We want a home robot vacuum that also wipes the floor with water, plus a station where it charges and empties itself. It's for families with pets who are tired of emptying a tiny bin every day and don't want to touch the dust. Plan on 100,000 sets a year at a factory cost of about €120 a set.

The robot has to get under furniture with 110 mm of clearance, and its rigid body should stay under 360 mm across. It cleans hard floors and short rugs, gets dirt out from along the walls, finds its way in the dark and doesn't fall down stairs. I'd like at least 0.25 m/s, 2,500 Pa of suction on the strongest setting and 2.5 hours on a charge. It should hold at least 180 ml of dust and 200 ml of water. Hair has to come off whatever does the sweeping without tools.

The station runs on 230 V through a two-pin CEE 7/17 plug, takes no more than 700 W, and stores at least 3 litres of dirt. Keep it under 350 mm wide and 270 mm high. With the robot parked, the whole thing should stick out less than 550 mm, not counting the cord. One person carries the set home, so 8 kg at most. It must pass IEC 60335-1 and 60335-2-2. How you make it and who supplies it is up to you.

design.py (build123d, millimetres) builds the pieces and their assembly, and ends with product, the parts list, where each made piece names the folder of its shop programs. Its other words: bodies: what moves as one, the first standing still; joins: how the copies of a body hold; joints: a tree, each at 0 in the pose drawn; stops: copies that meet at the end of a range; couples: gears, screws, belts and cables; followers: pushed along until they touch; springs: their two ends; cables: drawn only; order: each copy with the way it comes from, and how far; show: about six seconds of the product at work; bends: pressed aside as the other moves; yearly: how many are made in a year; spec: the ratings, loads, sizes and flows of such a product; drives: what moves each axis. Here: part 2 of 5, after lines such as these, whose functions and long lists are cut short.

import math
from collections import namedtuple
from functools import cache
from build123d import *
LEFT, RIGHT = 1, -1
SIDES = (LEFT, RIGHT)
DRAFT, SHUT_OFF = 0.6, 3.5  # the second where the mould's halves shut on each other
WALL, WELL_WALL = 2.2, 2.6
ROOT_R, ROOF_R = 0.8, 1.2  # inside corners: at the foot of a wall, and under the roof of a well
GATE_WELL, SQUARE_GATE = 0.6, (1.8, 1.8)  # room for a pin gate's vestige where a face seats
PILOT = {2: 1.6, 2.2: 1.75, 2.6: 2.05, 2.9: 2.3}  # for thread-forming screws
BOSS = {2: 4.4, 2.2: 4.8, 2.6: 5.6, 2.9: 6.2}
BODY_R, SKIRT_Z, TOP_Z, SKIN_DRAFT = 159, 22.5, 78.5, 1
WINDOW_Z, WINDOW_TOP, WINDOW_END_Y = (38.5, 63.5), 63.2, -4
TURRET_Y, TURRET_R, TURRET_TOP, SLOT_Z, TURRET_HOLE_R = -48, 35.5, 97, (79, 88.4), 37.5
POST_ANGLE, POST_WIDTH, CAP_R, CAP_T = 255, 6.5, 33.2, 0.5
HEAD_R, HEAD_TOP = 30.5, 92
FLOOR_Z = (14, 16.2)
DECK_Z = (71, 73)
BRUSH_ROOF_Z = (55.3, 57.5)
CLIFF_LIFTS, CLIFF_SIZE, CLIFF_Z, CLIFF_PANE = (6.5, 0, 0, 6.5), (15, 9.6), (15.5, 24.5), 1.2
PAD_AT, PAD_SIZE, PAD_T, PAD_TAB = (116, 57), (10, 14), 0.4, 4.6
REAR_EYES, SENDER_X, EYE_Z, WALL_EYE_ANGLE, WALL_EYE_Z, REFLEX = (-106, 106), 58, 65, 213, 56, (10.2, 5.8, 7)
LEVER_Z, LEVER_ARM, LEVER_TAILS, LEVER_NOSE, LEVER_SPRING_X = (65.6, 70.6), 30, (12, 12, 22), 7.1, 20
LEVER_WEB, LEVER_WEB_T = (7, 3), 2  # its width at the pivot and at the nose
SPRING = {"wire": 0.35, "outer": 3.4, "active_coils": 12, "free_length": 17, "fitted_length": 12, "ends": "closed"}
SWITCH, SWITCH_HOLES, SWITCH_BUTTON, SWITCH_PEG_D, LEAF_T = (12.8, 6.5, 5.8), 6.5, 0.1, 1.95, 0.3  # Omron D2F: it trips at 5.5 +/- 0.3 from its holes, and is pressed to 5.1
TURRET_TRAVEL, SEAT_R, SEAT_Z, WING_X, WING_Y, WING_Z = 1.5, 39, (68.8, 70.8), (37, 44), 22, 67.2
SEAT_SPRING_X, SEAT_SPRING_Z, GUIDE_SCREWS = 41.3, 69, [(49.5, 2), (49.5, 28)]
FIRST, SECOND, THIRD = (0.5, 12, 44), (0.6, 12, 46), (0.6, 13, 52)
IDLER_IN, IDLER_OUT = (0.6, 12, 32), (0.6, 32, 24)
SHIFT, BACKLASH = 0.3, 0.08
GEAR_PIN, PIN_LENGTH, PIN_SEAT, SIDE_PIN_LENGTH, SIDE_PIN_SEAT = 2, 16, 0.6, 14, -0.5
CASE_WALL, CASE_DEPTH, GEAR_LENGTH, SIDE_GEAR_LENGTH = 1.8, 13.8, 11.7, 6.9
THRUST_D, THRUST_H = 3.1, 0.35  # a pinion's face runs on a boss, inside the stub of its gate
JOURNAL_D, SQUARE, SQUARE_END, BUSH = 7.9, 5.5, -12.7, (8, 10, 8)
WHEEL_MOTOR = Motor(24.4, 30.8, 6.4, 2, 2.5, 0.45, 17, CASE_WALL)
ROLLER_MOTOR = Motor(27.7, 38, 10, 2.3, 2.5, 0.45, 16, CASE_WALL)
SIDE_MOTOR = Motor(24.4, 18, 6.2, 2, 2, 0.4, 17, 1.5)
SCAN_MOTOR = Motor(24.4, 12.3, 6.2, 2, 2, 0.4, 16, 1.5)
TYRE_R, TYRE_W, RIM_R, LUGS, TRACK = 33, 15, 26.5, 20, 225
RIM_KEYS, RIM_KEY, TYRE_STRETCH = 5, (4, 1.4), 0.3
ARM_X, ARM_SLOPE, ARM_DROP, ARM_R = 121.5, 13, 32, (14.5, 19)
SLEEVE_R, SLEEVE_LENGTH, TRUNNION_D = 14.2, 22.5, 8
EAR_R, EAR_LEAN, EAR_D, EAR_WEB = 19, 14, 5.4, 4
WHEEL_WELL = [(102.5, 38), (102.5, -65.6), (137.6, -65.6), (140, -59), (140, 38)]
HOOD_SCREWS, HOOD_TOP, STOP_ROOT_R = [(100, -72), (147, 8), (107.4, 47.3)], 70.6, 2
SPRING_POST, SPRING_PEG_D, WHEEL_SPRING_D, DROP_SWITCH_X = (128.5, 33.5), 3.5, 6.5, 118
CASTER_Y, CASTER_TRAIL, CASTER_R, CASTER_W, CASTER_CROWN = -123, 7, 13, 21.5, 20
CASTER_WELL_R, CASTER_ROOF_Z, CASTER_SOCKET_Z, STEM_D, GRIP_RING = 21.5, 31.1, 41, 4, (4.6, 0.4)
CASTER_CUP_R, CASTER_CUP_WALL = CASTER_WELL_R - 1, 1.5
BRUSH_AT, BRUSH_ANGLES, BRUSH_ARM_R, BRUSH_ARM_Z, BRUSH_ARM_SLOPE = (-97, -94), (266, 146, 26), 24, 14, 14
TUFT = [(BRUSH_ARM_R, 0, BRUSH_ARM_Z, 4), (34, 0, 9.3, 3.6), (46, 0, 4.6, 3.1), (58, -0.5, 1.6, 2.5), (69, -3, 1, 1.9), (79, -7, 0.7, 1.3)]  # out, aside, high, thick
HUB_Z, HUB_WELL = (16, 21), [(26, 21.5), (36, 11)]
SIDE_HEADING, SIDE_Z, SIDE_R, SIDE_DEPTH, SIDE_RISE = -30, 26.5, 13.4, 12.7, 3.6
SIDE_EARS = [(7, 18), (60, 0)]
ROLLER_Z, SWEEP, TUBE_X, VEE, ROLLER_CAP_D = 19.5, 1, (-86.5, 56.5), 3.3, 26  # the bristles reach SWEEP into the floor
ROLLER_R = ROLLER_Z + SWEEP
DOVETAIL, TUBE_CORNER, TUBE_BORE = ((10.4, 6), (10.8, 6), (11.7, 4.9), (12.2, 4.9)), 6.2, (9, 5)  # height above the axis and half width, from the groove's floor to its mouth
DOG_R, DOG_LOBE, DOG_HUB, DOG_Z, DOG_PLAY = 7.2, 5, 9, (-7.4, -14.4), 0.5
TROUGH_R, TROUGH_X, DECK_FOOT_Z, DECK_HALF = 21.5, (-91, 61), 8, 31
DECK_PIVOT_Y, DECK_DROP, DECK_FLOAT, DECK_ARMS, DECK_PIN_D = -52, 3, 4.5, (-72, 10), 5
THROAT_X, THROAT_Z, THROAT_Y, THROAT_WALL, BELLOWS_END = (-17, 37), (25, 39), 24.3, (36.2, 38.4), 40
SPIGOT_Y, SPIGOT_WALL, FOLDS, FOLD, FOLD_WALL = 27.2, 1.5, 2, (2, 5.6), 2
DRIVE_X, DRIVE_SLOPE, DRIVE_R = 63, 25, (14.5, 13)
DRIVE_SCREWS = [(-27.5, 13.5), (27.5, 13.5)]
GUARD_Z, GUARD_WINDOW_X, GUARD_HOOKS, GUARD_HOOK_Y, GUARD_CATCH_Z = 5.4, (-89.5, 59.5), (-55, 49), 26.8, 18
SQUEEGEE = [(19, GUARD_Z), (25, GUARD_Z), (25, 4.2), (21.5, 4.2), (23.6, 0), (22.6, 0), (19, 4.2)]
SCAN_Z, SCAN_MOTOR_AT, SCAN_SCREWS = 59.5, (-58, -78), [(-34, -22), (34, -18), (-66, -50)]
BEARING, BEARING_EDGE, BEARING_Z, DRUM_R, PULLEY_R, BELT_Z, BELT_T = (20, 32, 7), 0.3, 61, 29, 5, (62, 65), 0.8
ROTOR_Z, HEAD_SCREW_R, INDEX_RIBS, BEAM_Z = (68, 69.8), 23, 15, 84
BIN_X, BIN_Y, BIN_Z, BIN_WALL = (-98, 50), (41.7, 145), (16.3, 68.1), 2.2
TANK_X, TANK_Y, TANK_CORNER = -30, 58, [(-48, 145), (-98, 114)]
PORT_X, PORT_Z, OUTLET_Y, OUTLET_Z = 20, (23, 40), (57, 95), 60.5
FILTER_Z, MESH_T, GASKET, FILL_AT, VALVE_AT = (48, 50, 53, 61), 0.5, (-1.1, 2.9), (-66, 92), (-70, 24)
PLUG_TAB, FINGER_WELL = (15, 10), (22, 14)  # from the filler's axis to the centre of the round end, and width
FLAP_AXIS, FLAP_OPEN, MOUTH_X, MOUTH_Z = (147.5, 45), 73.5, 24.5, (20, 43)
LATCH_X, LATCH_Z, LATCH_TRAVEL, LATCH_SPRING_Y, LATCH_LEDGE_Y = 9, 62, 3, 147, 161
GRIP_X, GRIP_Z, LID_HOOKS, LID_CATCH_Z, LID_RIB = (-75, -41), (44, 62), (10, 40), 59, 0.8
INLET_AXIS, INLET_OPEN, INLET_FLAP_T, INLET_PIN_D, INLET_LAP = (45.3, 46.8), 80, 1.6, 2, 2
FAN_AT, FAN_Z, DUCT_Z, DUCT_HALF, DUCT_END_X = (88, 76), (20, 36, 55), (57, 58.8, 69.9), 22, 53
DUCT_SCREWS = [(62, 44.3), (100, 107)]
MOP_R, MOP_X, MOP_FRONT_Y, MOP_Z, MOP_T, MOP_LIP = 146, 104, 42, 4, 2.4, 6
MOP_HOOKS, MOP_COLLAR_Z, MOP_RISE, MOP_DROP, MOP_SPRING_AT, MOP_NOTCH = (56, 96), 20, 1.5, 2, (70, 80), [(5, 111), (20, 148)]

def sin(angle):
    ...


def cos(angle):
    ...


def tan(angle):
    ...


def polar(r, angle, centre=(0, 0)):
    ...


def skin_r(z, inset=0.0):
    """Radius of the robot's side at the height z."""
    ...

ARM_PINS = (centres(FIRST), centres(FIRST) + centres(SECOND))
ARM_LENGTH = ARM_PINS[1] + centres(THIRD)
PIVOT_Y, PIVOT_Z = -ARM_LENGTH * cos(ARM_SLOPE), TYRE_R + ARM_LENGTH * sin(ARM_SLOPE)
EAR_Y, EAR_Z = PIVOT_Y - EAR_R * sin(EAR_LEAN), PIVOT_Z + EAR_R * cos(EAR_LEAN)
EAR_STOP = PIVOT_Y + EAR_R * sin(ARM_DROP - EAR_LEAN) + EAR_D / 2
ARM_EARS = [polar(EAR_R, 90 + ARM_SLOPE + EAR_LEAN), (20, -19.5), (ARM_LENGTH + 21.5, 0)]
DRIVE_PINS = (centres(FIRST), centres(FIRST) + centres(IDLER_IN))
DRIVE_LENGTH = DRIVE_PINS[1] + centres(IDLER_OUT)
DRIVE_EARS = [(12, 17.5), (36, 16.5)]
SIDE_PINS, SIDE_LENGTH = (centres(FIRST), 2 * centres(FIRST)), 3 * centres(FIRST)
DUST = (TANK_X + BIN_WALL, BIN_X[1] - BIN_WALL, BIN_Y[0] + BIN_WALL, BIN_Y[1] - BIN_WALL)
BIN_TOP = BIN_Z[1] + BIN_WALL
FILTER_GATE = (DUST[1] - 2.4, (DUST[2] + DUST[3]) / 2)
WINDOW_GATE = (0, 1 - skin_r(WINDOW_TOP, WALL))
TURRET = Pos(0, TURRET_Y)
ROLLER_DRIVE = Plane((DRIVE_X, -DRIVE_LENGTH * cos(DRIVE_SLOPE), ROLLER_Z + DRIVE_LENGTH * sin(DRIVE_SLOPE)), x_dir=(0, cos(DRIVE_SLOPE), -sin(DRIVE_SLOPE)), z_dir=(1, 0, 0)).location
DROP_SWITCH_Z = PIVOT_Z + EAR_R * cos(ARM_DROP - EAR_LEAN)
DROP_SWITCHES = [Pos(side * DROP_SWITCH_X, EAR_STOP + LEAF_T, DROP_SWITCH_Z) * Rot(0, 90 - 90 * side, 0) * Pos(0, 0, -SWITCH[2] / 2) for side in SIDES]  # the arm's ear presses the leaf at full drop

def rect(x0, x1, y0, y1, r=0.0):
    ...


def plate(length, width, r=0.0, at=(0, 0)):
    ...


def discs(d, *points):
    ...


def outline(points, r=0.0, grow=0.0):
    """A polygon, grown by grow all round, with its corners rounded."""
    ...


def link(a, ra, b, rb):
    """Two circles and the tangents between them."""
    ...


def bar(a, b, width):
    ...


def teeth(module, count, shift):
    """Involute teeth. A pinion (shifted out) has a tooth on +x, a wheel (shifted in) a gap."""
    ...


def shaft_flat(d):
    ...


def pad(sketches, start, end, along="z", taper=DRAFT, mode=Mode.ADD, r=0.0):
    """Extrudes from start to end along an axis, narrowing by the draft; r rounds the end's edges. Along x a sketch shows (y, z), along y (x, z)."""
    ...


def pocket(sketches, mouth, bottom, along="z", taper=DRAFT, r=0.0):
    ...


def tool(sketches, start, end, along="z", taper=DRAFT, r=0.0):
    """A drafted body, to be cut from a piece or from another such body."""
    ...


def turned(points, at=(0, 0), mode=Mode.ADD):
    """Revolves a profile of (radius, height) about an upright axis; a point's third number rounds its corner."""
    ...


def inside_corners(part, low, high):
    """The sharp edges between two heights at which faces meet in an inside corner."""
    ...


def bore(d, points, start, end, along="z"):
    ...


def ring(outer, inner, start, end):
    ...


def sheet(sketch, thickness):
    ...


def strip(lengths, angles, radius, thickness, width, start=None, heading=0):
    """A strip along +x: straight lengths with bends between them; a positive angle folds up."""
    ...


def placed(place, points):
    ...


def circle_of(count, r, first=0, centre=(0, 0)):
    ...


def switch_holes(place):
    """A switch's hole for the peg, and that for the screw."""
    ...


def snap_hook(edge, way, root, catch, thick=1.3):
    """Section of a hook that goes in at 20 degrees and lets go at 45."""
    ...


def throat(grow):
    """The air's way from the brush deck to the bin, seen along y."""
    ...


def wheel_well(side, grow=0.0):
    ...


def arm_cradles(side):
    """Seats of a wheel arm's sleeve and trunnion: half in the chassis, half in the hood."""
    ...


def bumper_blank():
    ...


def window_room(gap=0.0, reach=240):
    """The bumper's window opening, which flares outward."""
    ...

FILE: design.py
def make_bumper():
    with BuildPart() as part:
        add(bumper_blank())
        add(window_room(), mode=Mode.SUBTRACT)
    return part.part


def make_bumper_window():
    with BuildPart() as part:
        turned([(BODY_R - WALL, SKIRT_Z), (BODY_R, SKIRT_Z), (skin_r(WINDOW_TOP), WINDOW_TOP), (skin_r(WINDOW_TOP, WALL), WINDOW_TOP)])
        add(window_room(0.1), mode=Mode.INTERSECT)
        y = WINDOW_GATE[1]
        pad(outline([(-14, y - 1.5), (14, y - 1.5), (3, y + 1.6), (-3, y + 1.6)]), WINDOW_TOP, WINDOW_TOP - 2, taper=SHUT_OFF)  # a tab inside takes the gate
        for side in SIDES:  # the inner edge of each end leans, for the mould's shut-off
            bevel = outline([(side * (skin_r(WINDOW_Z[0], 0.5) + x), WINDOW_END_Y - 0.3 + y) for x, y in ((1, 1), (-3, -3), (-3, 1))])
            extrude(Plane.XY.offset(WINDOW_Z[0] - 1) * bevel, WINDOW_Z[1] - WINDOW_Z[0] + 2, dir=(-side * tan(4.5), -tan(DRAFT), 1), mode=Mode.SUBTRACT)
    return part.part


def make_lever():
    half = (LEVER_Z[1] - LEVER_Z[0]) / 2
    plan = discs(8) + rect(-max(LEVER_TAILS) - 2, LEVER_ARM, -1.2, 1.2) + link((LEVER_ARM, 0), 1.6, (LEVER_ARM, -LEVER_NOSE), 2)
    web = outline([(-max(LEVER_TAILS) - 2, 0), (0, -LEVER_WEB[0]), (LEVER_ARM, -LEVER_WEB[1]), (LEVER_ARM, 0)])
    with BuildPart() as part:
        for way in (-1, 1):
            pad(plan, 0, way * half)
            pad(web, 0, way * LEVER_WEB_T / 2)  # it keeps the tail from bending away from the button
        pad(discs(2.4, (LEVER_SPRING_X, 0)), 1, 3.2, "y", 0)
        pocket(discs(BOSS[2.2] + 0.2), -half, half, taper=0)
    return part.part


def make_spring(sizes=SPRING):
    return ring(sizes["outer"], sizes["outer"] - 2 * sizes["wire"], 0, sizes["fitted_length"])


def make_cliff_cover():
    length, width = CLIFF_SIZE
    with BuildPart() as part:
        pad(plate(length - 0.2, width - 0.2, 1), CLIFF_Z[1] - 2, CLIFF_Z[0])
        pad(plate(length + 2, width + 2, 2), CLIFF_Z[1] - 2, CLIFF_Z[1] - 0.8)
        pocket(plate(length - 2.6, width - 2.6, 0.5), CLIFF_Z[1] - 0.8, CLIFF_Z[0] + CLIFF_PANE)
        pocket(plate(1.1, REFLEX[1] + 0.1), CLIFF_Z[0], CLIFF_Z[0] + CLIFF_PANE, taper=0)  # the sensor's dark wall parts the pane
    return part.part


PAD_STRIP = ([PAD_TAB, PAD_SIZE[1] - 4 * PAD_T, PAD_TAB], [90, 90], PAD_T, PAD_T, PAD_SIZE[0])


def charging_pad_blank():
    with BuildPart() as part:
        strip(*PAD_STRIP)
    return part.part


def make_charging_pad():  # its tabs are folded over the floor
    (tab, face, _), _, radius, thickness, width = PAD_STRIP
    wall, bend = FLOOR_Z[1] - FLOOR_Z[0] - 0.3, radius + thickness / 2
    fold = tab - wall - bend * math.pi / 2
    with BuildPart() as part:
        strip([fold, wall, face, wall, fold], [90] * 4, radius, thickness, width, (tab - wall - bend, thickness / 2 + bend + fold), -90)
    return part.part


# Turret and scanner

@cache
def turret_guard_blank():
    foot = SEAT_Z[0]
    inner = TURRET_R - WALL
    with BuildPart() as part:
        turned([(0, TURRET_TOP - 2.5), (inner, TURRET_TOP - 2.5, WALL / 2), (inner + 0.3, foot), (SEAT_R, foot), (SEAT_R, SEAT_Z[1]), (TURRET_R + 0.4, SEAT_Z[1], 0.5), (TURRET_R, TURRET_TOP - 1.6),
                (TURRET_R - 1.4, TURRET_TOP), (CAP_R + 0.1, TURRET_TOP), (CAP_R + 0.1, TURRET_TOP - CAP_T), (0, TURRET_TOP - CAP_T)])
        # Wings that slide in the guides
        wings = [Rot(0, 0, 60 - POST_ANGLE) * rect(side * WING_X[0], side * WING_X[1], -WING_Y, WING_Y, 1) for side in SIDES]
        pad(wings, SEAT_Z[1], WING_Z)
    return part.part


def turret_windows():
    """Three windows; the posts stand at 60, 180 and 300 degrees."""
    low, high, inner, reach = *SLOT_Z, TURRET_R - WALL - 0.8, 110
    flare = lambda r: (r - TURRET_R) * tan(3)
    with BuildPart() as part:
        turned([(inner, low - flare(inner)), (reach, low - flare(reach)), (reach, high + flare(reach)), (inner, high + flare(inner))])
        pocket([Rot(0, 0, 60 + k * 120) * rect(0, reach + 5, -POST_WIDTH / 2, POST_WIDTH / 2) for k in range(3)], low - 10, high + 10, taper=0)
        fillet([edge for edge in part.edges() if edge.geom_type != GeomType.CIRCLE and edge.length > reach / 2], 2)
    return part.solids().sort_by(Axis.Y)


def make_turret_guard():
    with BuildPart() as part:
        add(turret_guard_blank())
        add(turret_windows(), mode=Mode.SUBTRACT)
    return part.part


def make_turret_cap():
    return sheet(discs(2 * CAP_R), CAP_T)


def make_turret_guide():
    middle = (GUIDE_SCREWS[0][1] + GUIDE_SCREWS[1][1]) / 2
    with BuildPart() as part:
        pad(rect(WING_X[0] + 1.5, 53, -middle - 5, middle + 5, 2) + rect(WING_X[0] + 1.5, 46, -middle - 5, middle + 5), -0.8, 0.8, taper=0)
        bore(2.5, [(x, y - middle) for x, y in GUIDE_SCREWS], -0.8, 0.8)
    return part.part


def make_scanner_base():
    under, motor = BRUSH_ROOF_Z[1], placed(TURRET.inverse(), [SCAN_MOTOR_AT])[0]
    screws = placed(TURRET.inverse(), SCAN_SCREWS)
    plan = link((0, 0), 33, motor, 14) + [bar((0, 0), screw, 9) for screw in screws[:2]] + bar(screws[2], (-30, -12), 9)
    with BuildPart() as part:
        pad(plan, under, SCAN_Z, taper=0)
        turned([(0, SCAN_Z - 1), (11.7, SCAN_Z - 1), (11.7, BEARING_Z), (BEARING[0] / 2 - 0.07, BEARING_Z), (BEARING[0] / 2 - 0.12, ROTOR_Z[0] - 1.2), (BEARING[0] / 2 - 0.5, ROTOR_Z[0] - 0.7), (0, ROTOR_Z[0] - 0.7)])
        bore(16.2, [(0, 0)], ROTOR_Z[0], SCAN_Z)
        bore(2.9, screws, under, SCAN_Z)
        motor_seat(SCAN_MOTOR, motor, under, SCAN_Z)
        pocket(bar((0, -1), (0, -HEAD_SCREW_R), 3), under, SCAN_Z, taper=0)  # for the leads of hub and index sensor
    return part.part


def make_scanner_rotor():
    under, top = ROTOR_Z
    foot, crown, seat = BEARING_Z - 0.3, sum(BELT_Z) / 2, BEARING[1] / 2
    posts = circle_of(3, HEAD_SCREW_R, 30)
    with BuildPart() as part:
        turned([(3, top), (DRUM_R - 0.15, top), (DRUM_R, crown), (DRUM_R - 0.07, foot), (DRUM_R - 1.7, foot), (DRUM_R - 1.8, under + 0.3, ROOT_R), (seat + 1.9, under + 0.3, ROOT_R), (seat + 1.8, BEARING_Z + 0.5),
                (seat + 0.5, BEARING_Z + 0.5), (seat + 0.14, BEARING_Z + 1), (seat + 0.09, under, BEARING_EDGE), (seat - 1.5, under), (seat - 1.5, under + 0.3), (3, under + 0.3)])
        # Index ribs; the one under the beam is left out, and this gap is the zero mark
        pad([Rot(0, 0, 90 + k * 360 / INDEX_RIBS) * rect(seat + 1, DRUM_R - 1, -0.6, 0.6) for k in range(1, INDEX_RIBS)], under + 1, under - 0.8, taper=0)
        pad(discs(5.6, *posts), top - 1, HEAD_TOP - 1.6)
        fillet(inside_corners(part, top, top), ROOT_R)
        bore(PILOT[2.2], posts, HEAD_TOP - 1.6, HEAD_TOP - 7.5)
        bore(2.6, posts, under - 1, HEAD_TOP - 9)
    return part.part


@cache
def scanner_head_blank():
    with BuildPart() as part:
        pad(discs(2 * HEAD_R + 0.2), ROTOR_Z[0], HEAD_TOP, r=2.2)
        pocket(discs(2 * DRUM_R + 0.5), ROTOR_Z[0], HEAD_TOP - 1.6, r=ROOT_R)
        bore(2.5, circle_of(3, HEAD_SCREW_R, 30), HEAD_TOP - 2, HEAD_TOP + 0.5)
    return part.part


def scanner_eyes():
    """Openings of laser and lens."""
    return tool([discs(7.5, (-10, BEAM_Z)), discs(9, (10, BEAM_Z))], 60, 23, "y")


def make_scanner_head():
    with BuildPart() as part:
        add(scanner_head_blank())
        add(scanner_eyes(), mode=Mode.SUBTRACT)
    return part.part


def make_pulley():
    crown = sum(BELT_Z) / 2 - BRUSH_ROOF_Z[1]
    with BuildPart() as part:
        turned([(0, crown - 1.9), (PULLEY_R - 0.05, crown - 1.9), (PULLEY_R, crown), (PULLEY_R - 0.05, crown + 1.9), (0, crown + 1.9)])
        pocket(shaft_flat(1.95), crown - 2, crown + 2, taper=0)
    return part.part


# Gears

def make_pinion(shaft=WHEEL_MOTOR.shaft):
    with BuildPart() as part:
        pad(teeth(*FIRST[:2], SHIFT), 0, 4.8, taper=0)
        pocket(shaft_flat(shaft - 0.05), 0, 4.8, taper=0)
    return part.part


def make_roller_pinion():
    return make_pinion(ROLLER_MOTOR.shaft)


def cluster(wheel, pinion, face, length):
    """The driven wheel of one stage with the pinion of the next."""
    with BuildPart() as part:
        pad(discs(4.6), 0, 0.45, taper=0)
        pad(teeth(wheel[0], wheel[2], -SHIFT), 0.45, 0.45 + face, taper=0)
        pad(teeth(*pinion[:2], SHIFT), 0.45 + face, length - THRUST_H, taper=0)
        pocket(discs(wheel[0] * (wheel[2] - 3.1) - 3.2) - discs(5.6), 0.45, 0.45 + face - 1.8, taper=0, r=ROOT_R)
        pocket(discs(GEAR_PIN + 0.1), 0, length, taper=0)
    return part.part


def make_first_gear():
    return cluster(FIRST, SECOND, 4, GEAR_LENGTH)


def make_second_gear():
    return cluster(SECOND, THIRD, 4.4, GEAR_LENGTH)


def make_side_gear():
    return cluster(FIRST, FIRST, 3, SIDE_GEAR_LENGTH)


def make_idler():
    with BuildPart() as part:
        pad(teeth(*IDLER_OUT[:2], -SHIFT), 0, 6.8, taper=0)
        pocket(discs(14) - discs(5.4), 0, 4.8, r=ROOT_R)
        pocket(discs(GEAR_PIN + 0.1), 0, 6.8, taper=0)
    return part.part


def square_socket(mouth, floor, turn=0):
    """The socket of an output gear's square. Two grooves across its floor clear the gear's gate, whichever way it goes in."""
    pocket(Rot(0, 0, turn) * plate(SQUARE + 0.15, SQUARE + 0.15, 0.5), mouth, floor)
    groove = bar(SQUARE_GATE, (-SQUARE_GATE[0], -SQUARE_GATE[1]), 1.7)
    pocket(Rot(0, 0, turn) * groove + Rot(0, 0, turn + 90) * groove, floor, floor - GATE_WELL, taper=0)


def output_gear(stage, shift, face, top, neck, tip, hole):
    """The last wheel of a train, in one with its journal and square; z = 0 is the outside of the case's floor."""
    seat = CASE_WALL + 0.15
    with BuildPart() as part:
        pad(teeth(stage[0], stage[2], shift), seat + 0.3, seat + 0.3 + face, taper=0)
        if stage[2] > 30:
            pocket(discs(stage[0] * (stage[2] - 3.1) - 3.4) - discs(8.4), seat + 0.3 + face, seat + 2.2, r=ROOT_R)
        pad(discs(10), seat + 0.3, seat, taper=0)
        pad(discs(JOURNAL_D + 0.05), seat, neck)
        pad(plate(SQUARE + 0.05, SQUARE + 0.05, 0.6), neck, tip)
        if top > seat + 0.3 + face:
            pad(discs(8), seat + face, top)
        bore(4.2, [(0, 0)], top, neck + 4.2)
        bore(hole, [(0, 0)], tip, neck + 3)
    return part.part


def make_wheel_gear():
    return output_gear(THIRD, -SHIFT, 6, CASE_DEPTH - 0.15, -7.2, SQUARE_END, PILOT[2.9])


def make_roller_gear():
    return output_gear(IDLER_OUT, SHIFT, 6.4, CASE_DEPTH - 0.15, -7.2, SQUARE_END, PILOT[2.9])


def make_brush_gear():
    return output_gear(FIRST, -SHIFT, 2.9, 5.15, HUB_Z[1] - SIDE_Z, HUB_Z[0] + 1.5 - SIDE_Z, PILOT[2.2])


def motor_holes(frame, at=(0, 0)):
    return [(at[0], at[1] + way * frame.screws_apart / 2) for way in (-1, 1)]


def motor_seat(frame, at, face, back):
    """Holes for a motor that lies against face; the heads of short screws are sunk into back."""
    bore(frame.boss + 0.2, [at], face, back)
    bore(frame.screw + 0.3, motor_holes(frame, at), face, back)
    if abs(back - face) > frame.seat + 0.1:
        bore(2 * frame.screw + 0.5, motor_holes(frame, at), back, face + math.copysign(frame.seat, back - face))


def thrust_boss(x, face, way=1):
    pad(discs(THRUST_D, (x, 0)) - discs(GEAR_PIN + 0.03, (x, 0)), face, face + way * THRUST_H, taper=0)


def eared(plan, ears, length):
    """A case's outline with its screw ears, each on a web."""
    return plan + [discs(EAR_D, ear) + bar(ear, (min(max(ear[0], 0), length), 0), 2.4) for ear in ears]


def gear_case(frame, radii, length, pins, ears):
    """A tray with the motor at x = 0 and the output's bush at x = length."""
    pad(eared(link((0, 0), radii[0], (length, 0), radii[1]), ears, length), 0, CASE_DEPTH)
    pocket(link((0, 0), radii[0] - 1.7, (length, 0), radii[1] - 1.7), CASE_DEPTH, CASE_WALL, r=ROOT_R)
    seat, foot = BUSH[1] / 2 - 0.04, CASE_WALL - BUSH[2]
    pad(discs(14, (length, 0)), 0.5, foot - 0.8)
    turned([(0, CASE_WALL), (seat + 0.06, CASE_WALL), (seat, foot + 2.5), (seat, foot), (0, foot)], (length, 0), Mode.SUBTRACT)
    bore(BUSH[0] + 0.5, [(length, 0)], foot, foot - 0.8)  # the bush is shut in between this shoulder and the gear
    bore(GEAR_PIN + 0.03, [(x, 0) for x in pins], CASE_WALL, PIN_SEAT)
    bore(1.2, [(x, 0) for x in pins], 0, CASE_WALL)
    bore(PILOT[2.2], ears, CASE_DEPTH, 2)
    motor_seat(frame, (0, 0), 0, CASE_WALL)


def gear_cover(radii, length, pins, ears):
    pad(eared(link((0, 0), radii[0], (length, 0), radii[1]), ears, length), CASE_DEPTH, CASE_DEPTH + CASE_WALL, taper=0)
    inside = lambda inset: link((0, 0), radii[0] - inset, (length, 0), radii[1] - inset)
    pad(inside(1.85) - inside(3.05) - rect(0, length, -30, 30), CASE_DEPTH + 0.5, CASE_DEPTH - 2)  # it locates the cover
    pad(discs(3.95, (length, 0)), CASE_DEPTH + 0.5, CASE_DEPTH - 4)
    pad(discs(5, *((x, 0) for x in pins)), CASE_DEPTH + 1, PIN_SEAT + PIN_LENGTH + 1.1)
    bore(GEAR_PIN + 0.03, [(x, 0) for x in pins], CASE_DEPTH, PIN_SEAT + PIN_LENGTH + 0.1)
    bore(2.5, ears, CASE_DEPTH, CASE_DEPTH + CASE_WALL)


# Drive wheels

def arm_ears(side):
    return [(x, side * y) for x, y in ARM_EARS]


def make_arm_case(side=LEFT):
    shoulder = WHEEL_WELL[0][0] + 0.35 - ARM_X
    with BuildPart() as part:
        pad(bar(arm_ears(side)[0], (0, 0), EAR_WEB), 0, CASE_DEPTH)  # a stout web under the ear that strikes the lower stop
        gear_case(WHEEL_MOTOR, ARM_R, ARM_LENGTH, ARM_PINS, arm_ears(side))
        fillet(inside_corners(part, 0, 0), ROOT_R)
        thrust_boss(ARM_PINS[1], CASE_WALL)
        pad(discs(2 * SLEEVE_R), 0, -SLEEVE_LENGTH)
        pad([Rot(0, 0, angle) * rect(SLEEVE_R - 1, SLEEVE_R + 1.6, -0.9, 0.9) for angle in (-45, 45)], 0, shoulder)
        pocket(discs(25.2), -SLEEVE_LENGTH, 0, r=0.6)
    return part.part


def make_arm_cover(side=LEFT):
    outside = CASE_DEPTH + CASE_WALL
    with BuildPart() as part:
        gear_cover(ARM_R, ARM_LENGTH, ARM_PINS, arm_ears(side))
        thrust_boss(ARM_PINS[0], CASE_DEPTH, -1)
        pad(discs(11), outside, WHEEL_WELL[-1][0] - 0.3 - ARM_X, taper=0)
        pad(discs(TRUNNION_D), outside, outside + 5)
        bore(4.6, [(0, 0)], CASE_DEPTH, outside + 3.4)
    return part.part


def rim_keys(way, less=0.0):
    """Keys over one half of the rim's width, staggered against those of the other half: they drive the tyre and hold it both ways."""
    width, high = RIM_KEY
    return [Rot(0, 0, (k + (way > 0) / 2) * 360 / RIM_KEYS) * rect(RIM_R - 1, RIM_R + high - less, -width / 2, width / 2) for k in range(RIM_KEYS)]


def make_wheel():
    middle, web = TRACK / 2 - ARM_X, SQUARE_END
    inner, outer = middle - TYRE_W / 2, middle + TYRE_W / 2
    with BuildPart() as part:
        turned([(0, web), (RIM_R - 1.7 - (outer - web) * tan(DRAFT), web), (RIM_R - 1.7, outer), (RIM_R - 0.1, outer), (RIM_R, middle), (RIM_R - 0.1, inner), (RIM_R - 1.7, inner), (RIM_R - 1.8, web - 1.7, ROOT_R), (0, web - 1.7)])
        for way in (-1, 1):
            pad(rim_keys(way), middle, middle + way * TYRE_W / 2)
        pad(discs(10.5), web, -7.3)
        pad(discs(18.4) - discs(15.4), web - 1, -2.5)  # it overlaps the bush's boss, against hair
        pad([Rot(0, 0, k * 60) * rect(8.5, RIM_R - 1, -0.6, 0.6) for k in range(6)], web - 1, -6)
        fillet(inside_corners(part, web, web), ROOT_R)
        square_socket(-7.3, web)
        bore(3.2, [(0, 0)], web, web - 1.7)
    return part.part


def make_tyre():
    with BuildPart() as part:
        pad(discs(2 * TYRE_R) - discs(2 * (RIM_R - TYRE_STRETCH)), -TYRE_W / 2, TYRE_W / 2, taper=0)  # it is stretched over the rim
        for way in (-1, 1):
            grooves = [Rot(0, 0, (k + (way > 0) / 2) * 360 / LUGS) * outline([(TYRE_R - 1.8, -1.2), (TYRE_R + 1, -2.4), (TYRE_R + 1, 2.4), (TYRE_R - 1.8, 1.2)]) for k in range(LUGS)]
            pocket(grooves + rim_keys(way, TYRE_STRETCH), way * TYRE_W / 2, 0, taper=0)
    return part.part


@cache
def make_wheel_hood():
    roof, stop_x, stop_y = HOOD_TOP - 2.1, (133, 135), (2.2, 12)
    with BuildPart() as part:
        pad(wheel_well(LEFT, 2.1), PIVOT_Z, HOOD_TOP)
        pad([bar(screw, (min(max(screw[0], 108), 136), min(max(screw[1], -60), 32)), 7) for screw in HOOD_SCREWS], PIVOT_Z, PIVOT_Z + 2, taper=0)
        pocket(outline(WHEEL_WELL, 1.6), PIVOT_Z, roof, r=WALL / 2)
        arm_cradles(LEFT)
        # The arm's upper and lower stop, in one rib, and the seat of the drop switch
        pad(rect(*stop_x, *stop_y), roof + 1, TYRE_R + ARM_R[1] - 0.15)
        pad(rect(*stop_x, EAR_STOP - 0.16, stop_y[1]), roof + 1, EAR_Z - 2.5)
        fillet(inside_corners(part, roof, roof), STOP_ROOT_R)
        seat, (peg, screw) = DROP_SWITCH_Z + SWITCH[2] / 2, switch_holes(DROP_SWITCHES[0])
        pad(discs(BOSS[2], peg, screw), roof + 1, seat)
        pad(discs(SWITCH_PEG_D, peg), seat + 0.5, seat - 4)
        bore(PILOT[2], [screw], seat, HOOD_TOP)
        bore(SPRING_PEG_D + 0.15, [SPRING_POST], roof, HOOD_TOP)
        bore(2.9, HOOD_SCREWS, PIVOT_Z, PIVOT_Z + 2)
        pocket(plate(9, 6.4, at=(WHEEL_WELL[0][0], -28)), PIVOT_Z, EAR_Z + 1, taper=5)  # for the switch's lead
    return part.part


def make_right_wheel_hood():
    with BuildPart() as part:
        add(make_wheel_hood())
        mirror(about=Plane.YZ, mode=Mode.REPLACE)
    return part.part


# Caster

@cache
def caster_cup_blank():
    roof, cheek = CASTER_R * 2 + 1, CASTER_W / 2 + 0.5
    with BuildPart() as part:
        pad(discs(2 * CASTER_CUP_R), FLOOR_Z[0] + 2, roof + 2)
        pocket(discs(2 * (CASTER_CUP_R - CASTER_CUP_WALL)), FLOOR_Z[0] + 2, roof, r=ROOT_R)
        pocket(rect(-cheek - 0.3, cheek + 0.3, 5, 30), FLOOR_Z[0] + 1, roof - 4)
        pad([rect(side * (cheek - 0.15), side * (cheek + 2.9), CASTER_TRAIL - 4, CASTER_TRAIL + 4) for side in SIDES], roof + 1, CASTER_R - 3.2)
        pad(discs(8.5), roof + 1, CASTER_ROOF_Z)
        bore(STEM_D - 0.02, [(0, 0)], roof, CASTER_ROOF_Z)
    return part.part


def caster_eyes():
    return [tool(discs(2.94, (CASTER_TRAIL, CASTER_R)), side * 45, side * 9, "x", 0) for side in SIDES]


def make_caster_cup():
    with BuildPart() as part:
        add(caster_cup_blank())
        add(caster_eyes(), mode=Mode.SUBTRACT)
    return part.part

def make_caster_roller():
    half = CASTER_W / 2
    end = CASTER_R - CASTER_CROWN + math.sqrt(CASTER_CROWN ** 2 - half ** 2)
    with BuildPart() as part:
        with BuildSketch(Plane.XZ):
            with BuildLine():
                ThreePointArc((end, -half), (CASTER_R, 0), (end, half))
                Polyline((end, half), (1.75, half), (1.6, 0), (1.75, -half), (end, -half))
            make_face()
        revolve(axis=Axis.Z)
        for way in (-1, 1):  # cored from both ends
            turned([(3.2, way * (half + 1)), (end - 0.9, way * (half + 1)), (end - 1.1, way), (3.4, way)], mode=Mode.SUBTRACT)
    return part.part


STEM_LENGTH, STEM_HEAD, STEM_NECK, STEM_GROOVE = 16, (6, 1.2), 3.2, CASTER_SOCKET_Z - 0.25 - 2 * CASTER_R - 1


def make_caster_stem():
    r, head, high = STEM_D / 2, STEM_HEAD[0] / 2, STEM_HEAD[1]
    with BuildPart() as part:
        turned([(0, -high), (head - 0.3, -high), (head, 0.3 - high), (head, 0), (r, 0), (r, STEM_GROOVE), (STEM_NECK / 2, STEM_GROOVE), (STEM_NECK / 2, STEM_GROOVE + 0.65), (r, STEM_GROOVE + 0.65),
                (r, STEM_LENGTH - 0.4), (r - 0.4, STEM_LENGTH), (0, STEM_LENGTH)])
    return part.part


# Side brush

def side_ears():
    return [bar(ear, (min(ear[0], SIDE_LENGTH), 0), 7) for ear in SIDE_EARS]


def make_side_case():
    with BuildPart() as part:
        pad(bar((0, 0), (SIDE_LENGTH, 0), 2 * SIDE_R), SIDE_DEPTH, 0)
        pad(side_ears(), SIDE_DEPTH, SIDE_DEPTH - 2, taper=0)
        pocket(bar((0, 0), (SIDE_LENGTH, 0), 2 * SIDE_R - 3), SIDE_DEPTH, CASE_WALL, r=0.5)
        pad(discs(12), 0.5, HUB_Z[1] + 0.25 - SIDE_Z)
        chamfer(part.edges().sort_by(Axis.Z)[0], 1.1)  # it clears the stub of the hub's gate
        pad(discs(4.4, (SIDE_PINS[1], 0)), 1, CASE_WALL + SIDE_RISE)
        bore(JOURNAL_D + 0.25, [(0, 0)], CASE_WALL, HUB_Z[1] - SIDE_Z)
        pad(discs(5, *((x, 0) for x in SIDE_PINS)), 0.5, SIDE_PIN_SEAT - 1)
        pocket(discs(GEAR_PIN + 0.03, *((x, 0) for x in SIDE_PINS)), 6, SIDE_PIN_SEAT, taper=0)
        for k, x in enumerate(SIDE_PINS):
            thrust_boss(x, CASE_WALL + k * SIDE_RISE)
        bore(2.9, SIDE_EARS, SIDE_DEPTH - 2, SIDE_DEPTH)
    return part.part


def make_side_lid():
    top = SIDE_DEPTH + CASE_WALL
    with BuildPart() as part:
        pad(bar((0, 0), (SIDE_LENGTH, 0), 2 * SIDE_R) + side_ears(), SIDE_DEPTH, top, taper=0)
        pad(discs(4.4, (SIDE_PINS[0], 0)), SIDE_DEPTH + 1, SIDE_DEPTH - SIDE_RISE)
        pocket(discs(GEAR_PIN + 0.03, *((x, 0) for x in SIDE_PINS)), SIDE_DEPTH - SIDE_RISE, SIDE_PIN_SEAT + SIDE_PIN_LENGTH + 0.1, taper=0)
        bore(2.9, SIDE_EARS, SIDE_DEPTH, top)
        motor_seat(SIDE_MOTOR, (SIDE_LENGTH, 0), top, SIDE_DEPTH)
    return part.part


def make_brush_hub():
    (foot, top), end = HUB_Z, BRUSH_ARM_R
    on_axis = lambda r, above: (r, BRUSH_ARM_Z + (end - r) * tan(BRUSH_ARM_SLOPE) + above)
    arm = tool(outline([(3, foot), (7.5, foot), on_axis(end + 1, -2.5), on_axis(end + 1, 3.2), on_axis(3, 3.2)]), -5, 5, "y", 0) & tool(rect(4, end, -3.4, 3.4), foot - 5, top)
    groove = tool(outline([on_axis(9, -5), on_axis(end + 2, -5), on_axis(end + 2, 2.02), on_axis(9, 2.02)]), -5, 5, "y", 0) & tool(rect(11, end + 1, -2.1, 2.1), foot - 5, top)
    with BuildPart() as part:
        add([Rot(0, 0, angle) * arm for angle in BRUSH_ANGLES])
        pad(discs(13), foot, top)
        add([Rot(0, 0, angle) * groove for angle in BRUSH_ANGLES], mode=Mode.SUBTRACT)
        square_socket(top, foot + 1.5, SIDE_HEADING)
        bore(2.5, [(0, 0)], foot, foot + 1.5)
    return part.part


def make_tuft():  # its tip is drawn as the floor bends it; free, it runs straight on
    sections = [Plane.YZ.offset(out) * discs(thick, (aside, high)) for out, aside, high, thick in TUFT]
    with BuildPart() as part:
        loft(sections)
        extrude(sections[0], 12, dir=(-cos(BRUSH_ARM_SLOPE), 0, sin(BRUSH_ARM_SLOPE)))
    return part.part


# Brush deck and roller

def arch(r, foot):
    """Section of the trough: round above the roller's axis, drafted below it."""
    touch = polar(r, 2, (0, ROLLER_Z))
    wide = touch[0] + (touch[1] - foot) * tan(2)
    with BuildSketch(mode=Mode.PRIVATE) as sketch:
        with BuildLine():
            ThreePointArc(touch, (0, ROLLER_Z + r), (-touch[0], touch[1]))
            Polyline((-touch[0], touch[1]), (-wide, foot), (wide, foot), touch)
        make_face()
    return sketch.sketch


@cache
def brush_deck_blank():
    foot, (x0, x1) = DECK_FOOT_Z, TROUGH_X
    hollow = tool(arch(TROUGH_R, foot - 1), x0 - 1, x1 + 1, "x", 0) & tool(rect(x0 - 0.25, x1 + 0.25, -40, 40), foot - 1, 50)
    hollow = hollow.fillet(ROOF_R, [edge for end in hollow.faces().sort_by(Axis.X)[::len(hollow.faces()) - 1] for edge in end.edges() if edge.center().Z > foot])
    with BuildPart() as part:
        pad(arch(TROUGH_R + 2, foot), x0 - 3, DRIVE_X + 1, "x", 0)
        pad(rect(x0 - 3, DRIVE_X + 1, -DECK_HALF, DECK_HALF), foot, foot + 2, taper=0)
        pad(rect(THROAT_X[0] - 2.6, THROAT_X[1] + 2.6, 0, THROAT_Y + 0.25), foot, THROAT_Z[1] + 2.2)
        pad([rect(DRIVE_X - 8, DRIVE_X + 1, y - math.copysign(5, y), y + math.copysign(2.6, y)) for y, _ in DRIVE_SCREWS], foot, DRIVE_SCREWS[0][1] + 2.6)
        pad(rect(x0 - 2.2, DRIVE_X + 0.06, -60, 60), foot, 50, mode=Mode.INTERSECT)
        # Arms and trunnions
        reach = DECK_PIVOT_Y + DECK_PIN_D / 2
        profile = outline([(reach, ROLLER_Z), (-38, ROLLER_Z), (-DECK_HALF, foot), (-15, foot), (-15, 34), (-38, 26), (DECK_PIVOT_Y, ROLLER_Z + DECK_PIN_D / 2), (DECK_PIVOT_Y, ROLLER_Z)])
        for x in DECK_ARMS:
            add(tool(profile, x - 3, x + 3, "x", 0) & tool(rect(x - 1.6, x + 1.6, -60, -10), foot, 40))
        at_arms = inside_corners(part, foot + 2, 40).filter_by(lambda edge: edge.center().Y < 0 and min(abs(edge.center().X - x) for x in DECK_ARMS) < 2.5)
        fillet(inside_corners(part, foot + 2, foot + 2) + at_arms.filter_by_position(Axis.Z, foot + 2.1, 40), ROOT_R)
        for x, way in zip(DECK_ARMS, (-1, 1)):
            pad(discs(DECK_PIN_D, (DECK_PIVOT_Y, ROLLER_Z)), x - way * 2, x + way * 6.5, "x", 0)
        # Catches of the guard
        pad([rect(x - 5, x + 5, way * (GUARD_HOOK_Y + 0.1), way * (GUARD_HOOK_Y + 2.1)) for x in GUARD_HOOKS for way in (-1, 1)], foot + 1, GUARD_CATCH_Z)
        pocket([rect(x - 4.3, x + 4.3, way * (GUARD_HOOK_Y - 2.4), way * (GUARD_HOOK_Y + 0.1)) for x in GUARD_HOOKS for way in (-1, 1)], foot, foot + 2.5, taper=0)
        add(hollow, mode=Mode.SUBTRACT)
        pocket(arch(5.05, foot - 1), x0 - 4, x0 + 1, "x", 0)
        pocket(arch(7.3, foot - 1), x1 - 1, DRIVE_X + 2, "x", 0)
    return part.part


def deck_throat():
    return tool(throat(0.3), 60, 2, "y")


def deck_pilots():
    return tool(discs(PILOT[2.6], *DRIVE_SCREWS), DRIVE_X + 25, DRIVE_X - 6.8, "x", 0)


def make_brush_deck():
    with BuildPart() as part:
        add(brush_deck_blank())
        pad(throat(SPIGOT_WALL), THROAT_Y - 1, SPIGOT_Y, "y")  # the bellows' cuff is stretched over it
        add([deck_throat(), deck_pilots()], mode=Mode.SUBTRACT)
    return part.part


def drive_mounts():
    return [tuple((ROLLER_DRIVE.inverse() * Pos(DRIVE_X, y, z)).position)[:2] for y, z in DRIVE_SCREWS]


def make_roller_case():
    with BuildPart() as part:
        gear_case(ROLLER_MOTOR, DRIVE_R, DRIVE_LENGTH, DRIVE_PINS, DRIVE_EARS)
        thrust_boss(DRIVE_PINS[0], CASE_WALL)
        feet = Sketch() + [link(mount, 3.4, (DRIVE_LENGTH - 2 - 12 * (mount[1] < 0), 0), 7) for mount in drive_mounts()]
        pad(feet - link((0, 0), DRIVE_R[0] - 1, (DRIVE_LENGTH, 0), DRIVE_R[1] - 1), 0, CASE_WALL, taper=0)
        bore(2.9, drive_mounts(), 0, CASE_WALL)
    return part.part


def make_roller_cover():
    with BuildPart() as part:
        gear_cover(DRIVE_R, DRIVE_LENGTH, DRIVE_PINS, DRIVE_EARS)
        pad(plate(1.6, 5, 0.5, (DRIVE_PINS[1] + 2.4, 0)), CASE_DEPTH + 0.5, CASE_WALL + 7.1)  # it keeps the idler down
    return part.part


def four_ways(points):
    """An outline from the half of its side that looks along +x."""
    side = [(x, -y) for x, y in points[::-1]] + points
    return [point for k in range(4) for point in placed(Rot(0, 0, 90 * k), side)]


def tube_section():
    """The outline, with a dovetail groove in each of its four sides, and the bore."""
    return four_ways([*DOVETAIL, (DOVETAIL[-1][0], TUBE_CORNER)]), four_ways([TUBE_BORE])


def make_roller_tube():
    outside, inside = tube_section()
    with BuildPart() as part:
        pad(outline(outside) - outline(inside), *TUBE_X, taper=0)
    return part.part


def roller_cap(depth):
    """Flange at z = 0 to 1.8, which shuts the grooves, and a plug below it, keyed by the tube's eight sides."""
    pad(discs(ROLLER_CAP_D), 0, 1.8, taper=0)
    pad(outline(tube_section()[1], 0.6, -0.03), 0, -depth)


def cross(r, width, hub):
    """Four lobes, in line with the corners of the roller gear's square."""
    return Rot(0, 0, 45) * (((plate(3 * r, width) + plate(width, 3 * r)) & discs(2 * r)) + discs(hub))


def make_roller_dog():
    """Its flanks drive over their whole length; their tips taper, so that the roller tilts 8 degrees and comes out without a tool."""
    root, tip = DOG_Z
    with BuildPart() as part:
        pad(cross(DOG_R, DOG_LOBE, DOG_HUB), root, tip)
        turned([(DOG_R + 0.4, root), (DOG_R + 2, root), (DOG_R + 2, tip), (DOG_R - 0.9, tip)], mode=Mode.SUBTRACT)
        square_socket(root, SQUARE_END)
        bore(3.2, [(0, 0)], SQUARE_END, tip)
    return part.part


def make_drive_cap():
    root, tip = (DRIVE_X + z - TUBE_X[1] for z in DOG_Z)
    mouth, floor = root - 0.2, tip - 0.5
    with BuildPart() as part:
        roller_cap(1.6 - floor)
        pad(discs(10.4), floor, floor - 4)
        pocket(discs(15.4), 1.8, mouth)
        pocket(Rot(0, 0, -DRIVE_SLOPE - 45) * cross(DOG_R + 0.12, DOG_LOBE + 2 * DOG_PLAY, DOG_HUB + 3 * DOG_PLAY), mouth, floor)
        pocket(discs(7.4), floor, floor - 2.5)  # for the head of the dog's screw
    return part.part


def make_idle_cap():
    with BuildPart() as part:
        roller_cap(8)
        pocket(discs(2 * TUBE_BORE[0] - 3.2) - discs(6.4), -8, 0, r=ROOT_R)
        pocket(discs(2.96), 1.8, -8, taper=0)
    return part.part


def make_roller_bush():
    with BuildPart() as part:
        pad(discs(15), 0, 1.4, taper=0)
        pad(arch(5, ROLLER_Z - 6).moved(Pos(0, -ROLLER_Z)), 0, -3, taper=0)
        pocket(discs(3.1), -3, 1.4, taper=0)
    return part.part


def make_felt_washer():
    return ring(14, 3, 0, 1)


def vee(thickness):
    x0, x1 = TUBE_X[0] + 0.5, TUBE_X[1] - 0.5
    line = [(x0, -VEE), ((x0 + x1) / 2, VEE), (x1, -VEE)]
    return outline([(x, y - thickness / 2) for x, y in line] + [(x, y + thickness / 2) for x, y in line[::-1]])


def strip_foot(r):
    """Trims what stands on a strip (along x) to the radius r, and adds the dovetail that slides into the tube's groove."""
    pad(discs(2 * r), *TUBE_X, "x", 0, Mode.INTERSECT)
    half = [(width - 0.1, z) for z, width in DOVETAIL]
    pad(outline(half + [(-y, z) for y, z in half[::-1]]), TUBE_X[0] + 0.1, TUBE_X[1] - 0.1, "x", 0)


def make_roller_blade():
    with BuildPart() as part:
        pad(vee(2.2), DOVETAIL[-1][0], ROLLER_R + 1, taper=1.5)
        strip_foot(ROLLER_R - 0.4)
    return part.part


def make_bristle_row():
    count, x0, length = 29, TUBE_X[0] + 3, TUBE_X[1] - TUBE_X[0] - 6
    with BuildPart() as part:
        pad(discs(2.8, *((x0 + length * k / (count - 1), 0.96 * VEE * (1 - abs(4 * k / (count - 1) - 2))) for k in range(count))), DOVETAIL[-1][0], ROLLER_R + 1, taper=-3)
        strip_foot(ROLLER_R)
    return part.part


def make_brush_guard():
    top, (x0, x1), y = DECK_FOOT_Z, TROUGH_X, GUARD_HOOK_Y
    with BuildPart() as part:
        pad(rect(x0 - 2, DRIVE_X - 0.2, -y, y, 2), top, GUARD_Z, taper=0)
        pocket(rect(*GUARD_WINDOW_X, -18, 18, 2), top, GUARD_Z, taper=0)
        pad(rect(x0 - 1.9, x0 - 0.2, -4.6, 4.6), top - 1, ROLLER_Z - 6.1)  # it keeps the bush in its fork
        for way in (-1, 1):
            add(tool(snap_hook(y, way, top, GUARD_CATCH_Z), x0, x1, "x", 0) & tool([rect(x - 4.2, x + 4.2, -40, 40) for x in GUARD_HOOKS], top - 1, 25, taper=SHUT_OFF))
    return part.part


def make_squeegee():
    with BuildPart() as part:
        pad(outline(SQUEEGEE), *GUARD_WINDOW_X, "x", 0)
    return part.part


def bellows_line():
    """The outside of the bellows, from its cuff to its collar: y, and how far it stands round the throat."""
    start, end, steps = SPIGOT_Y + 0.2, THROAT_WALL[0], 2 * FOLDS + 1
    cuff = SPIGOT_WALL - 0.25 + FOLD_WALL
    return [(THROAT_Y + 0.3, cuff), (start, cuff), *((start + (end - start) * k / steps, FOLD[k % 2]) for k in range(1, steps)), (end, FOLD[1] + 0.2)]


def bellows_skin(line, mode=Mode.ADD):
    return loft([Plane.XZ.offset(-y) * throat(grow) for y, grow in line], ruled=True, mode=mode)


def bellows_core():
    line = [(y, grow - FOLD_WALL) for y, grow in bellows_line()]
    return bellows_skin([*line, (BELLOWS_END + 30, line[-1][1] + 0.4)], Mode.PRIVATE)


@cache
def bellows_blank():
    line, flange = bellows_line(), THROAT_WALL[1] - 0.1
    with BuildPart() as part:
        bellows_skin([*line, (flange, line[-1][1])])
        pad(throat(7.4), flange, BELLOWS_END, "y", 0)
    return part.part


def make_bellows():
    """Its folds, 0.9 thick and of 30 Shore A, hold 19 of wall in a gap of 9; the deck's throat rises 6 and drops 4."""
    with BuildPart() as part:
        add(bellows_blank())
        add(bellows_core(), mode=Mode.SUBTRACT)
    return part.part


def make_inlet_seal():
    return sheet(throat(7.4) - throat(3.3), 3)


# Bin and water tank

def bin_plan():
    (x0, x1), (y0, y1) = BIN_X, BIN_Y
    return outline([(x0, TANK_Y), (TANK_X, TANK_Y), (TANK_X, y0), (x1, y0), (x1, y1), *TANK_CORNER], 3)


def tank_plan(inset=BIN_WALL):
    return outline([(BIN_X[0], TANK_Y), (TANK_X + BIN_WALL, TANK_Y), (TANK_X + BIN_WALL, BIN_Y[1]), *TANK_CORNER], 1.5, -inset)


def dust_plan(inset=0.0, r=1.5):
    return rect(DUST[0] + inset, DUST[1] - inset, DUST[2] + inset, DUST[3] - inset, r)


def bin_wall_y(z):
    """The outside of the bin's rear wall."""
    return BIN_Y[1] - (BIN_Z[1] - z) * tan(DRAFT)


@cache
def bin_blank():
    foot, top = BIN_Z
    with BuildPart() as part:
        pad(bin_plan(), top, foot, r=2)
        pocket([tank_plan(), dust_plan()], top, foot + BIN_WALL, r=ROOT_R)
        pad([rect(x - 2.3, x + 2.3, y - 0.9, y + 0.9) for x in (DUST[0] + 1.3, DUST[1] - 1.3) for y in (52, 100, 135)], foot + 1, FILTER_Z[0])  # the filter lies on these ribs
        pocket(rect(DUST[1] - 2, BIN_X[1] + 2, *OUTLET_Y), top, OUTLET_Z, taper=3)
        pad([plate(10, 2 * LID_RIB, at=at) for at in zip(LID_HOOKS, BIN_Y)], top, LID_CATCH_Z)  # the filter lid's hooks catch under these ribs
        # Forks of the inlet flap, which the filter frame closes
        y, z = INLET_AXIS
        forks = [THROAT_X[0] - INLET_LAP - 1.5, THROAT_X[1] + INLET_LAP + 1.5]
        pad([rect(x - 1.3, x + 1.3, DUST[2] - 1, y + 3) for x in forks], foot + 1, FILTER_Z[0])
        pocket([plate(4, INLET_PIN_D + 0.3, at=(x, y)) for x in forks], FILTER_Z[0], z - INLET_PIN_D / 2 - 0.05, taper=0)
    return part.part


def bin_front_openings():
    return [tool(throat(0.3), 15, DUST[2] + 2, "y"), tool(discs(8.9, VALVE_AT), 15, TANK_Y + 4, "y")]


def bin_port():
    return tool(rect(-PORT_X - 0.3, PORT_X + 0.3, PORT_Z[0] - 0.3, PORT_Z[1] + 0.3, 3), 172, DUST[3] - 2, "y")


def make_bin():
    with BuildPart() as part:
        add(bin_blank())
        add([*bin_front_openings(), bin_port()], mode=Mode.SUBTRACT)
    return part.part


def make_inlet_flap():
    """Its axis is x. It hangs shut over the inlet by its own weight, and the air lifts it."""
    x0, x1 = THROAT_X[0] - INLET_LAP, THROAT_X[1] + INLET_LAP
    with BuildPart() as part:
        pad(rect(x0, x1, THROAT_Z[0] - INLET_LAP - INLET_AXIS[1], 0), -INLET_FLAP_T / 2, INLET_FLAP_T / 2, "y", 0)
        pad(discs(INLET_PIN_D), x0 - 3, x1 + 3, "x", 0)
    return part.part


def make_tank_lid():
    recess = lambda grow: Pos(*FILL_AT) * (discs(23.5 + grow) + bar((0, 0), (0, FINGER_WELL[0]), FINGER_WELL[1] + grow))
    with BuildPart() as part:
        pad(bin_plan() & rect(-200, TANK_X + 0.8, TANK_Y, 200), BIN_Z[1], BIN_TOP, taper=0)
        pad(tank_plan(BIN_WALL + 0.1) - tank_plan(BIN_WALL + 1.3), BIN_Z[1] + 0.5, BIN_Z[1] - 2, taper=0)
        pad(recess(3.5), BIN_Z[1] + 0.5, BIN_Z[1] - 1.8, taper=0)
        pocket(recess(0), BIN_TOP, BIN_Z[1], taper=0)  # for the plug, its tab and a fingertip
        bore(16, [FILL_AT], BIN_Z[1] - 2, BIN_Z[1] + 0.5)
    return part.part


def make_fill_plug():
    with BuildPart() as part:
        turned([(0, 2), (11.4, 2), (11.4, 0), (8.35, 0), (8.35, -3), (7.6, -4), (6.4, -4), (6.2, 0), (0, 0)])
        pad(bar((0, 0), (0, PLUG_TAB[0]), PLUG_TAB[1]), 0, 2, taper=0)  # it is pulled out by this tab
        bore(0.8, [(0, 0)], 2, 0)  # it lets air in as the pump draws
    return part.part


def outlet_gap():
    return rect(0, 100, OUTLET_Y[0] - 1, OUTLET_Y[1] + 1)


def make_filter_lid():
    with BuildPart() as part:
        pad(bin_plan() & rect(TANK_X + 1, 200, 0, 200), BIN_Z[1], BIN_TOP, taper=0)
        pad(dust_plan(GASKET[1]) - dust_plan(GASKET[1] + 1.4, 0.6) - outlet_gap(), BIN_Z[1], FILTER_Z[3])  # it holds the filter down
        # Two hooks, each on a tab with a window over its barb
        for x, y, way in zip(LID_HOOKS, BIN_Y, (1, -1)):
            face = y - way * (LID_RIB + 0.1)
            pad(rect(x - 7, x + 7, y + way, face - way * 2.4), BIN_Z[1], BIN_TOP, taper=0)
            pocket(rect(x - 4.4, x + 4.4, y + way * 0.8, face), BIN_Z[1], BIN_TOP, taper=0)
            add(tool(snap_hook(way * face, way, BIN_Z[1], LID_CATCH_Z), x - 6, x + 6, "x", 0) & tool(rect(x - 4, x + 4, 0, 200), BIN_Z[1], LID_CATCH_Z - 4, taper=SHUT_OFF))
    return part.part


def gasket_plan():
    return dust_plan(GASKET[0], 2.6) - dust_plan(GASKET[1])


def make_filter_gasket():
    return sheet(gasket_plan(), 4)


def make_lid_gasket():
    return sheet(gasket_plan() - outlet_gap(), 3)


def filter_windows():
    pitch = (DUST[3] - DUST[2] - 6) / 3
    return [rect(DUST[0] + 4.5, DUST[1] - 4.5, DUST[2] + 4.5 + k * pitch, DUST[2] + 1.5 + (k + 1) * pitch, 2) for k in range(3)]


def make_filter_frame():
    with BuildPart() as part:
        pad(dust_plan(0.4), FILTER_Z[0], FILTER_Z[1] - MESH_T, taper=0)
        pocket(filter_windows(), FILTER_Z[0], FILTER_Z[1], taper=0)
        bore(2.4, [FILTER_GATE], FILTER_Z[1] - MESH_T, FILTER_Z[1] - MESH_T - GATE_WELL)
        # A finger stops the inlet flap short of the mesh
        x, (y, z), reach, slope = sum(THROAT_X) / 2, INLET_AXIS, 13, 90 - INLET_OPEN
        pad(rect(x - 2, x + 2, y, y + reach + 2.5), FILTER_Z[0], FILTER_Z[1] - MESH_T, taper=0)
        pad(rect(x - 1.5, x + 1.5, y + reach, y + reach + 1.5), FILTER_Z[0], z - reach * tan(slope) + INLET_FLAP_T / 2 / cos(slope), taper=0)
    return part.part


def make_filter_mesh():
    return sheet(dust_plan(0.6), MESH_T)


def make_filter_foam():
    return sheet(dust_plan(-0.2), FILTER_Z[2] - FILTER_Z[1])


def make_fascia():
    (x0, x1), foot, hinge = BIN_X, BIN_Z[0] + 0.7, FLAP_AXIS
    wall = turned([(skin_r(z, inset), z) for inset, z in ((0, foot - 1), (0, BIN_TOP + 1), (WALL, BIN_TOP + 1), (WALL, foot - 1))], mode=Mode.PRIVATE)
    room = turned([(0, foot), (skin_r(foot, 1), foot), (skin_r(BIN_TOP, 1), BIN_TOP), (0, BIN_TOP)], mode=Mode.PRIVATE) - tool(bin_plan(), BIN_Z[1], BIN_Z[0])
    seat = LATCH_Z - SPRING["fitted_length"]
    with BuildPart() as part:
        add(wall & tool(rect(x0, x1, foot - 0.5, BIN_TOP + 0.4), 115, 170, "y"))
        # Ribs, and an airtight box round the flap, are welded to the bin; guides and spring seat of the latch; forks of the flap
        ribs = [rect(x - 1, x + 1, foot + 3, BIN_Z[1] - 3) for x in (-90, GRIP_X[0] - 3)]
        ribs += [rect(-35, 35, foot + 0.4, seat + 7) - (rect(-33, 33, foot + 2.4, seat + 5) - rect(-3.6, 3.6, seat - 1.8, seat + 7)) - rect(-1.9, 1.9, seat, seat + 8)]
        ribs += [rect(side * (LATCH_X + 0.1), side * (LATCH_X + 2), seat + 6, BIN_Z[1] - 0.5) for side in SIDES]
        ribs += [rect(side * 28, side * 30.2, hinge[1] - 3.8, hinge[1] + 3.8) for side in SIDES]
        add(tool(ribs, 160, 115, "y") & room)
        fillet([edge for edge in inside_corners(part, foot, BIN_TOP) if edge.length > 20 and edge.center().Z > foot + 1], ROOT_R)
        add(tool(rect(-0.7, 0.7, seat - 1, seat + 7), 160, LATCH_SPRING_Y + 1.9, "y") & room)  # the spring stands between this rib and the bin
        fork = discs(3.3, hinge) + outline([(hinge[0], hinge[1] - 1.65), (hinge[0], hinge[1] + 1.65), (hinge[0] - 5, hinge[1] + 1.85), (hinge[0] - 5, hinge[1] - 1.85)])
        pocket(fork, -32, 32, "x", 0)
        pocket(rect(-MOUTH_X, MOUTH_X, *MOUTH_Z, 2), 160, 153.5, "y")
        pocket(rect(-LATCH_X + 0.8, LATCH_X - 0.8, LATCH_Z - LATCH_TRAVEL, LATCH_Z + 4, 0.6), 160, 155.5, "y", 0)
        pocket(rect(*GRIP_X, *GRIP_Z, 5), 160, 130, "y")  # two fingers hook in here while the thumb holds the latch down
    return part.part


def make_flap():
    """Its axis is x; it hangs along -z, and its seal faces -y."""
    drop = FLAP_AXIS[1] - MOUTH_Z[0] - 0.6
    with BuildPart() as part:
        pad(rect(-23, 23, -drop, 0, 1.5) + rect(-27.5, 27.5, -6.5, -3.2) + rect(-23, 23, -4, 0), 0, -1.8, "y", 0)
        pad(discs(3), -30.2, 30.2, "x", 0)
    return part.part


def make_flap_seal():
    return sheet(rect(-23, 23, MOUTH_Z[0] + 0.6, PORT_Z[1] + 2.5, 1.5), 1.5)


def make_latch():
    face, back, top = 155.6, BIN_Y[1] + 0.25, BIN_Z[1] + 0.5
    with BuildPart() as part:
        pad(rect(-LATCH_X, LATCH_X, LATCH_Z, top), face, back, "y")
        pocket(rect(-LATCH_X + 1.8, LATCH_X - 1.8, LATCH_Z + 1.8, top - 1.8), back, face - 1.8, "y")
        pad(rect(-LATCH_X + 1, LATCH_X - 1, LATCH_Z, LATCH_Z + 4, 0.8), face, LATCH_LEDGE_Y, "y")  # a ledge for the thumb
        catch = outline([(face, top - 0.5), (face, DECK_Z[0] + 2.3), (face - 1, DECK_Z[0] + 2.3), (face - 8.4, top - 0.5)])
        add(tool(catch, -7, 7, "x", 0) & tool(rect(-6, 6, LATCH_Z, TOP_Z), face, back, "y"))
    return part.part


# Fan duct and mop

def duct_plan(inset=0.0):
    x, y = FAN_AT
    return discs(2 * (DUCT_HALF - inset), FAN_AT) + rect(DUCT_END_X + inset, x, y - DUCT_HALF + inset, y + DUCT_HALF - inset)


def make_duct_floor():
    with BuildPart() as part:
        pad(duct_plan() + [bar(screw, FAN_AT, 7.4) for screw in DUCT_SCREWS], *DUCT_Z[:2], taper=0)
        pad((duct_plan(1.75) - duct_plan(2.9)) & rect(DUCT_END_X + 6, 200, 0, 200), DUCT_Z[1] - 0.5, DUCT_Z[1] + 1.2, taper=0)  # it locates the hood
        bore(2.9, DUCT_SCREWS, *DUCT_Z[:2])
        bore(26, [FAN_AT], *DUCT_Z[:2])
    return part.part


def make_duct_hood():
    with BuildPart() as part:
        pad(duct_plan(), *DUCT_Z[1:])
        pocket(duct_plan(1.6), DUCT_Z[1], DUCT_Z[2] - 1.6, r=ROOT_R)
        pocket(rect(DUCT_END_X - 2, DUCT_END_X + 3, *OUTLET_Y), DUCT_Z[1], DUCT_Z[2] - 3, taper=3)
    return part.part


def make_duct_seal():
    return sheet(rect(FAN_AT[1] - DUCT_HALF - 0.5, FAN_AT[1] + DUCT_HALF + 0.5, DUCT_Z[0] - 0.5, BIN_TOP, 1) - rect(*OUTLET_Y, OUTLET_Z - 0.5, DUCT_Z[2] - 3, 1), 4)


def make_fan_seal():
    return sheet(discs(38) - discs(27), 3)


def make_fan_mount():
    with BuildPart() as part:
        turned([(5, FLOOR_Z[1]), (17.6, FLOOR_Z[1]), (17.6, 27), (14.8, 27), (14.8, FAN_Z[0]), (5, FAN_Z[0])])
    return part.part


def mop_plan():
    """The notch clears the station's tongue."""
    return (discs(2 * MOP_R) & rect(-MOP_X, MOP_X, MOP_FRONT_Y, 200)) - outline(MOP_NOTCH + [(-x, y) for x, y in MOP_NOTCH[::-1]], 3)
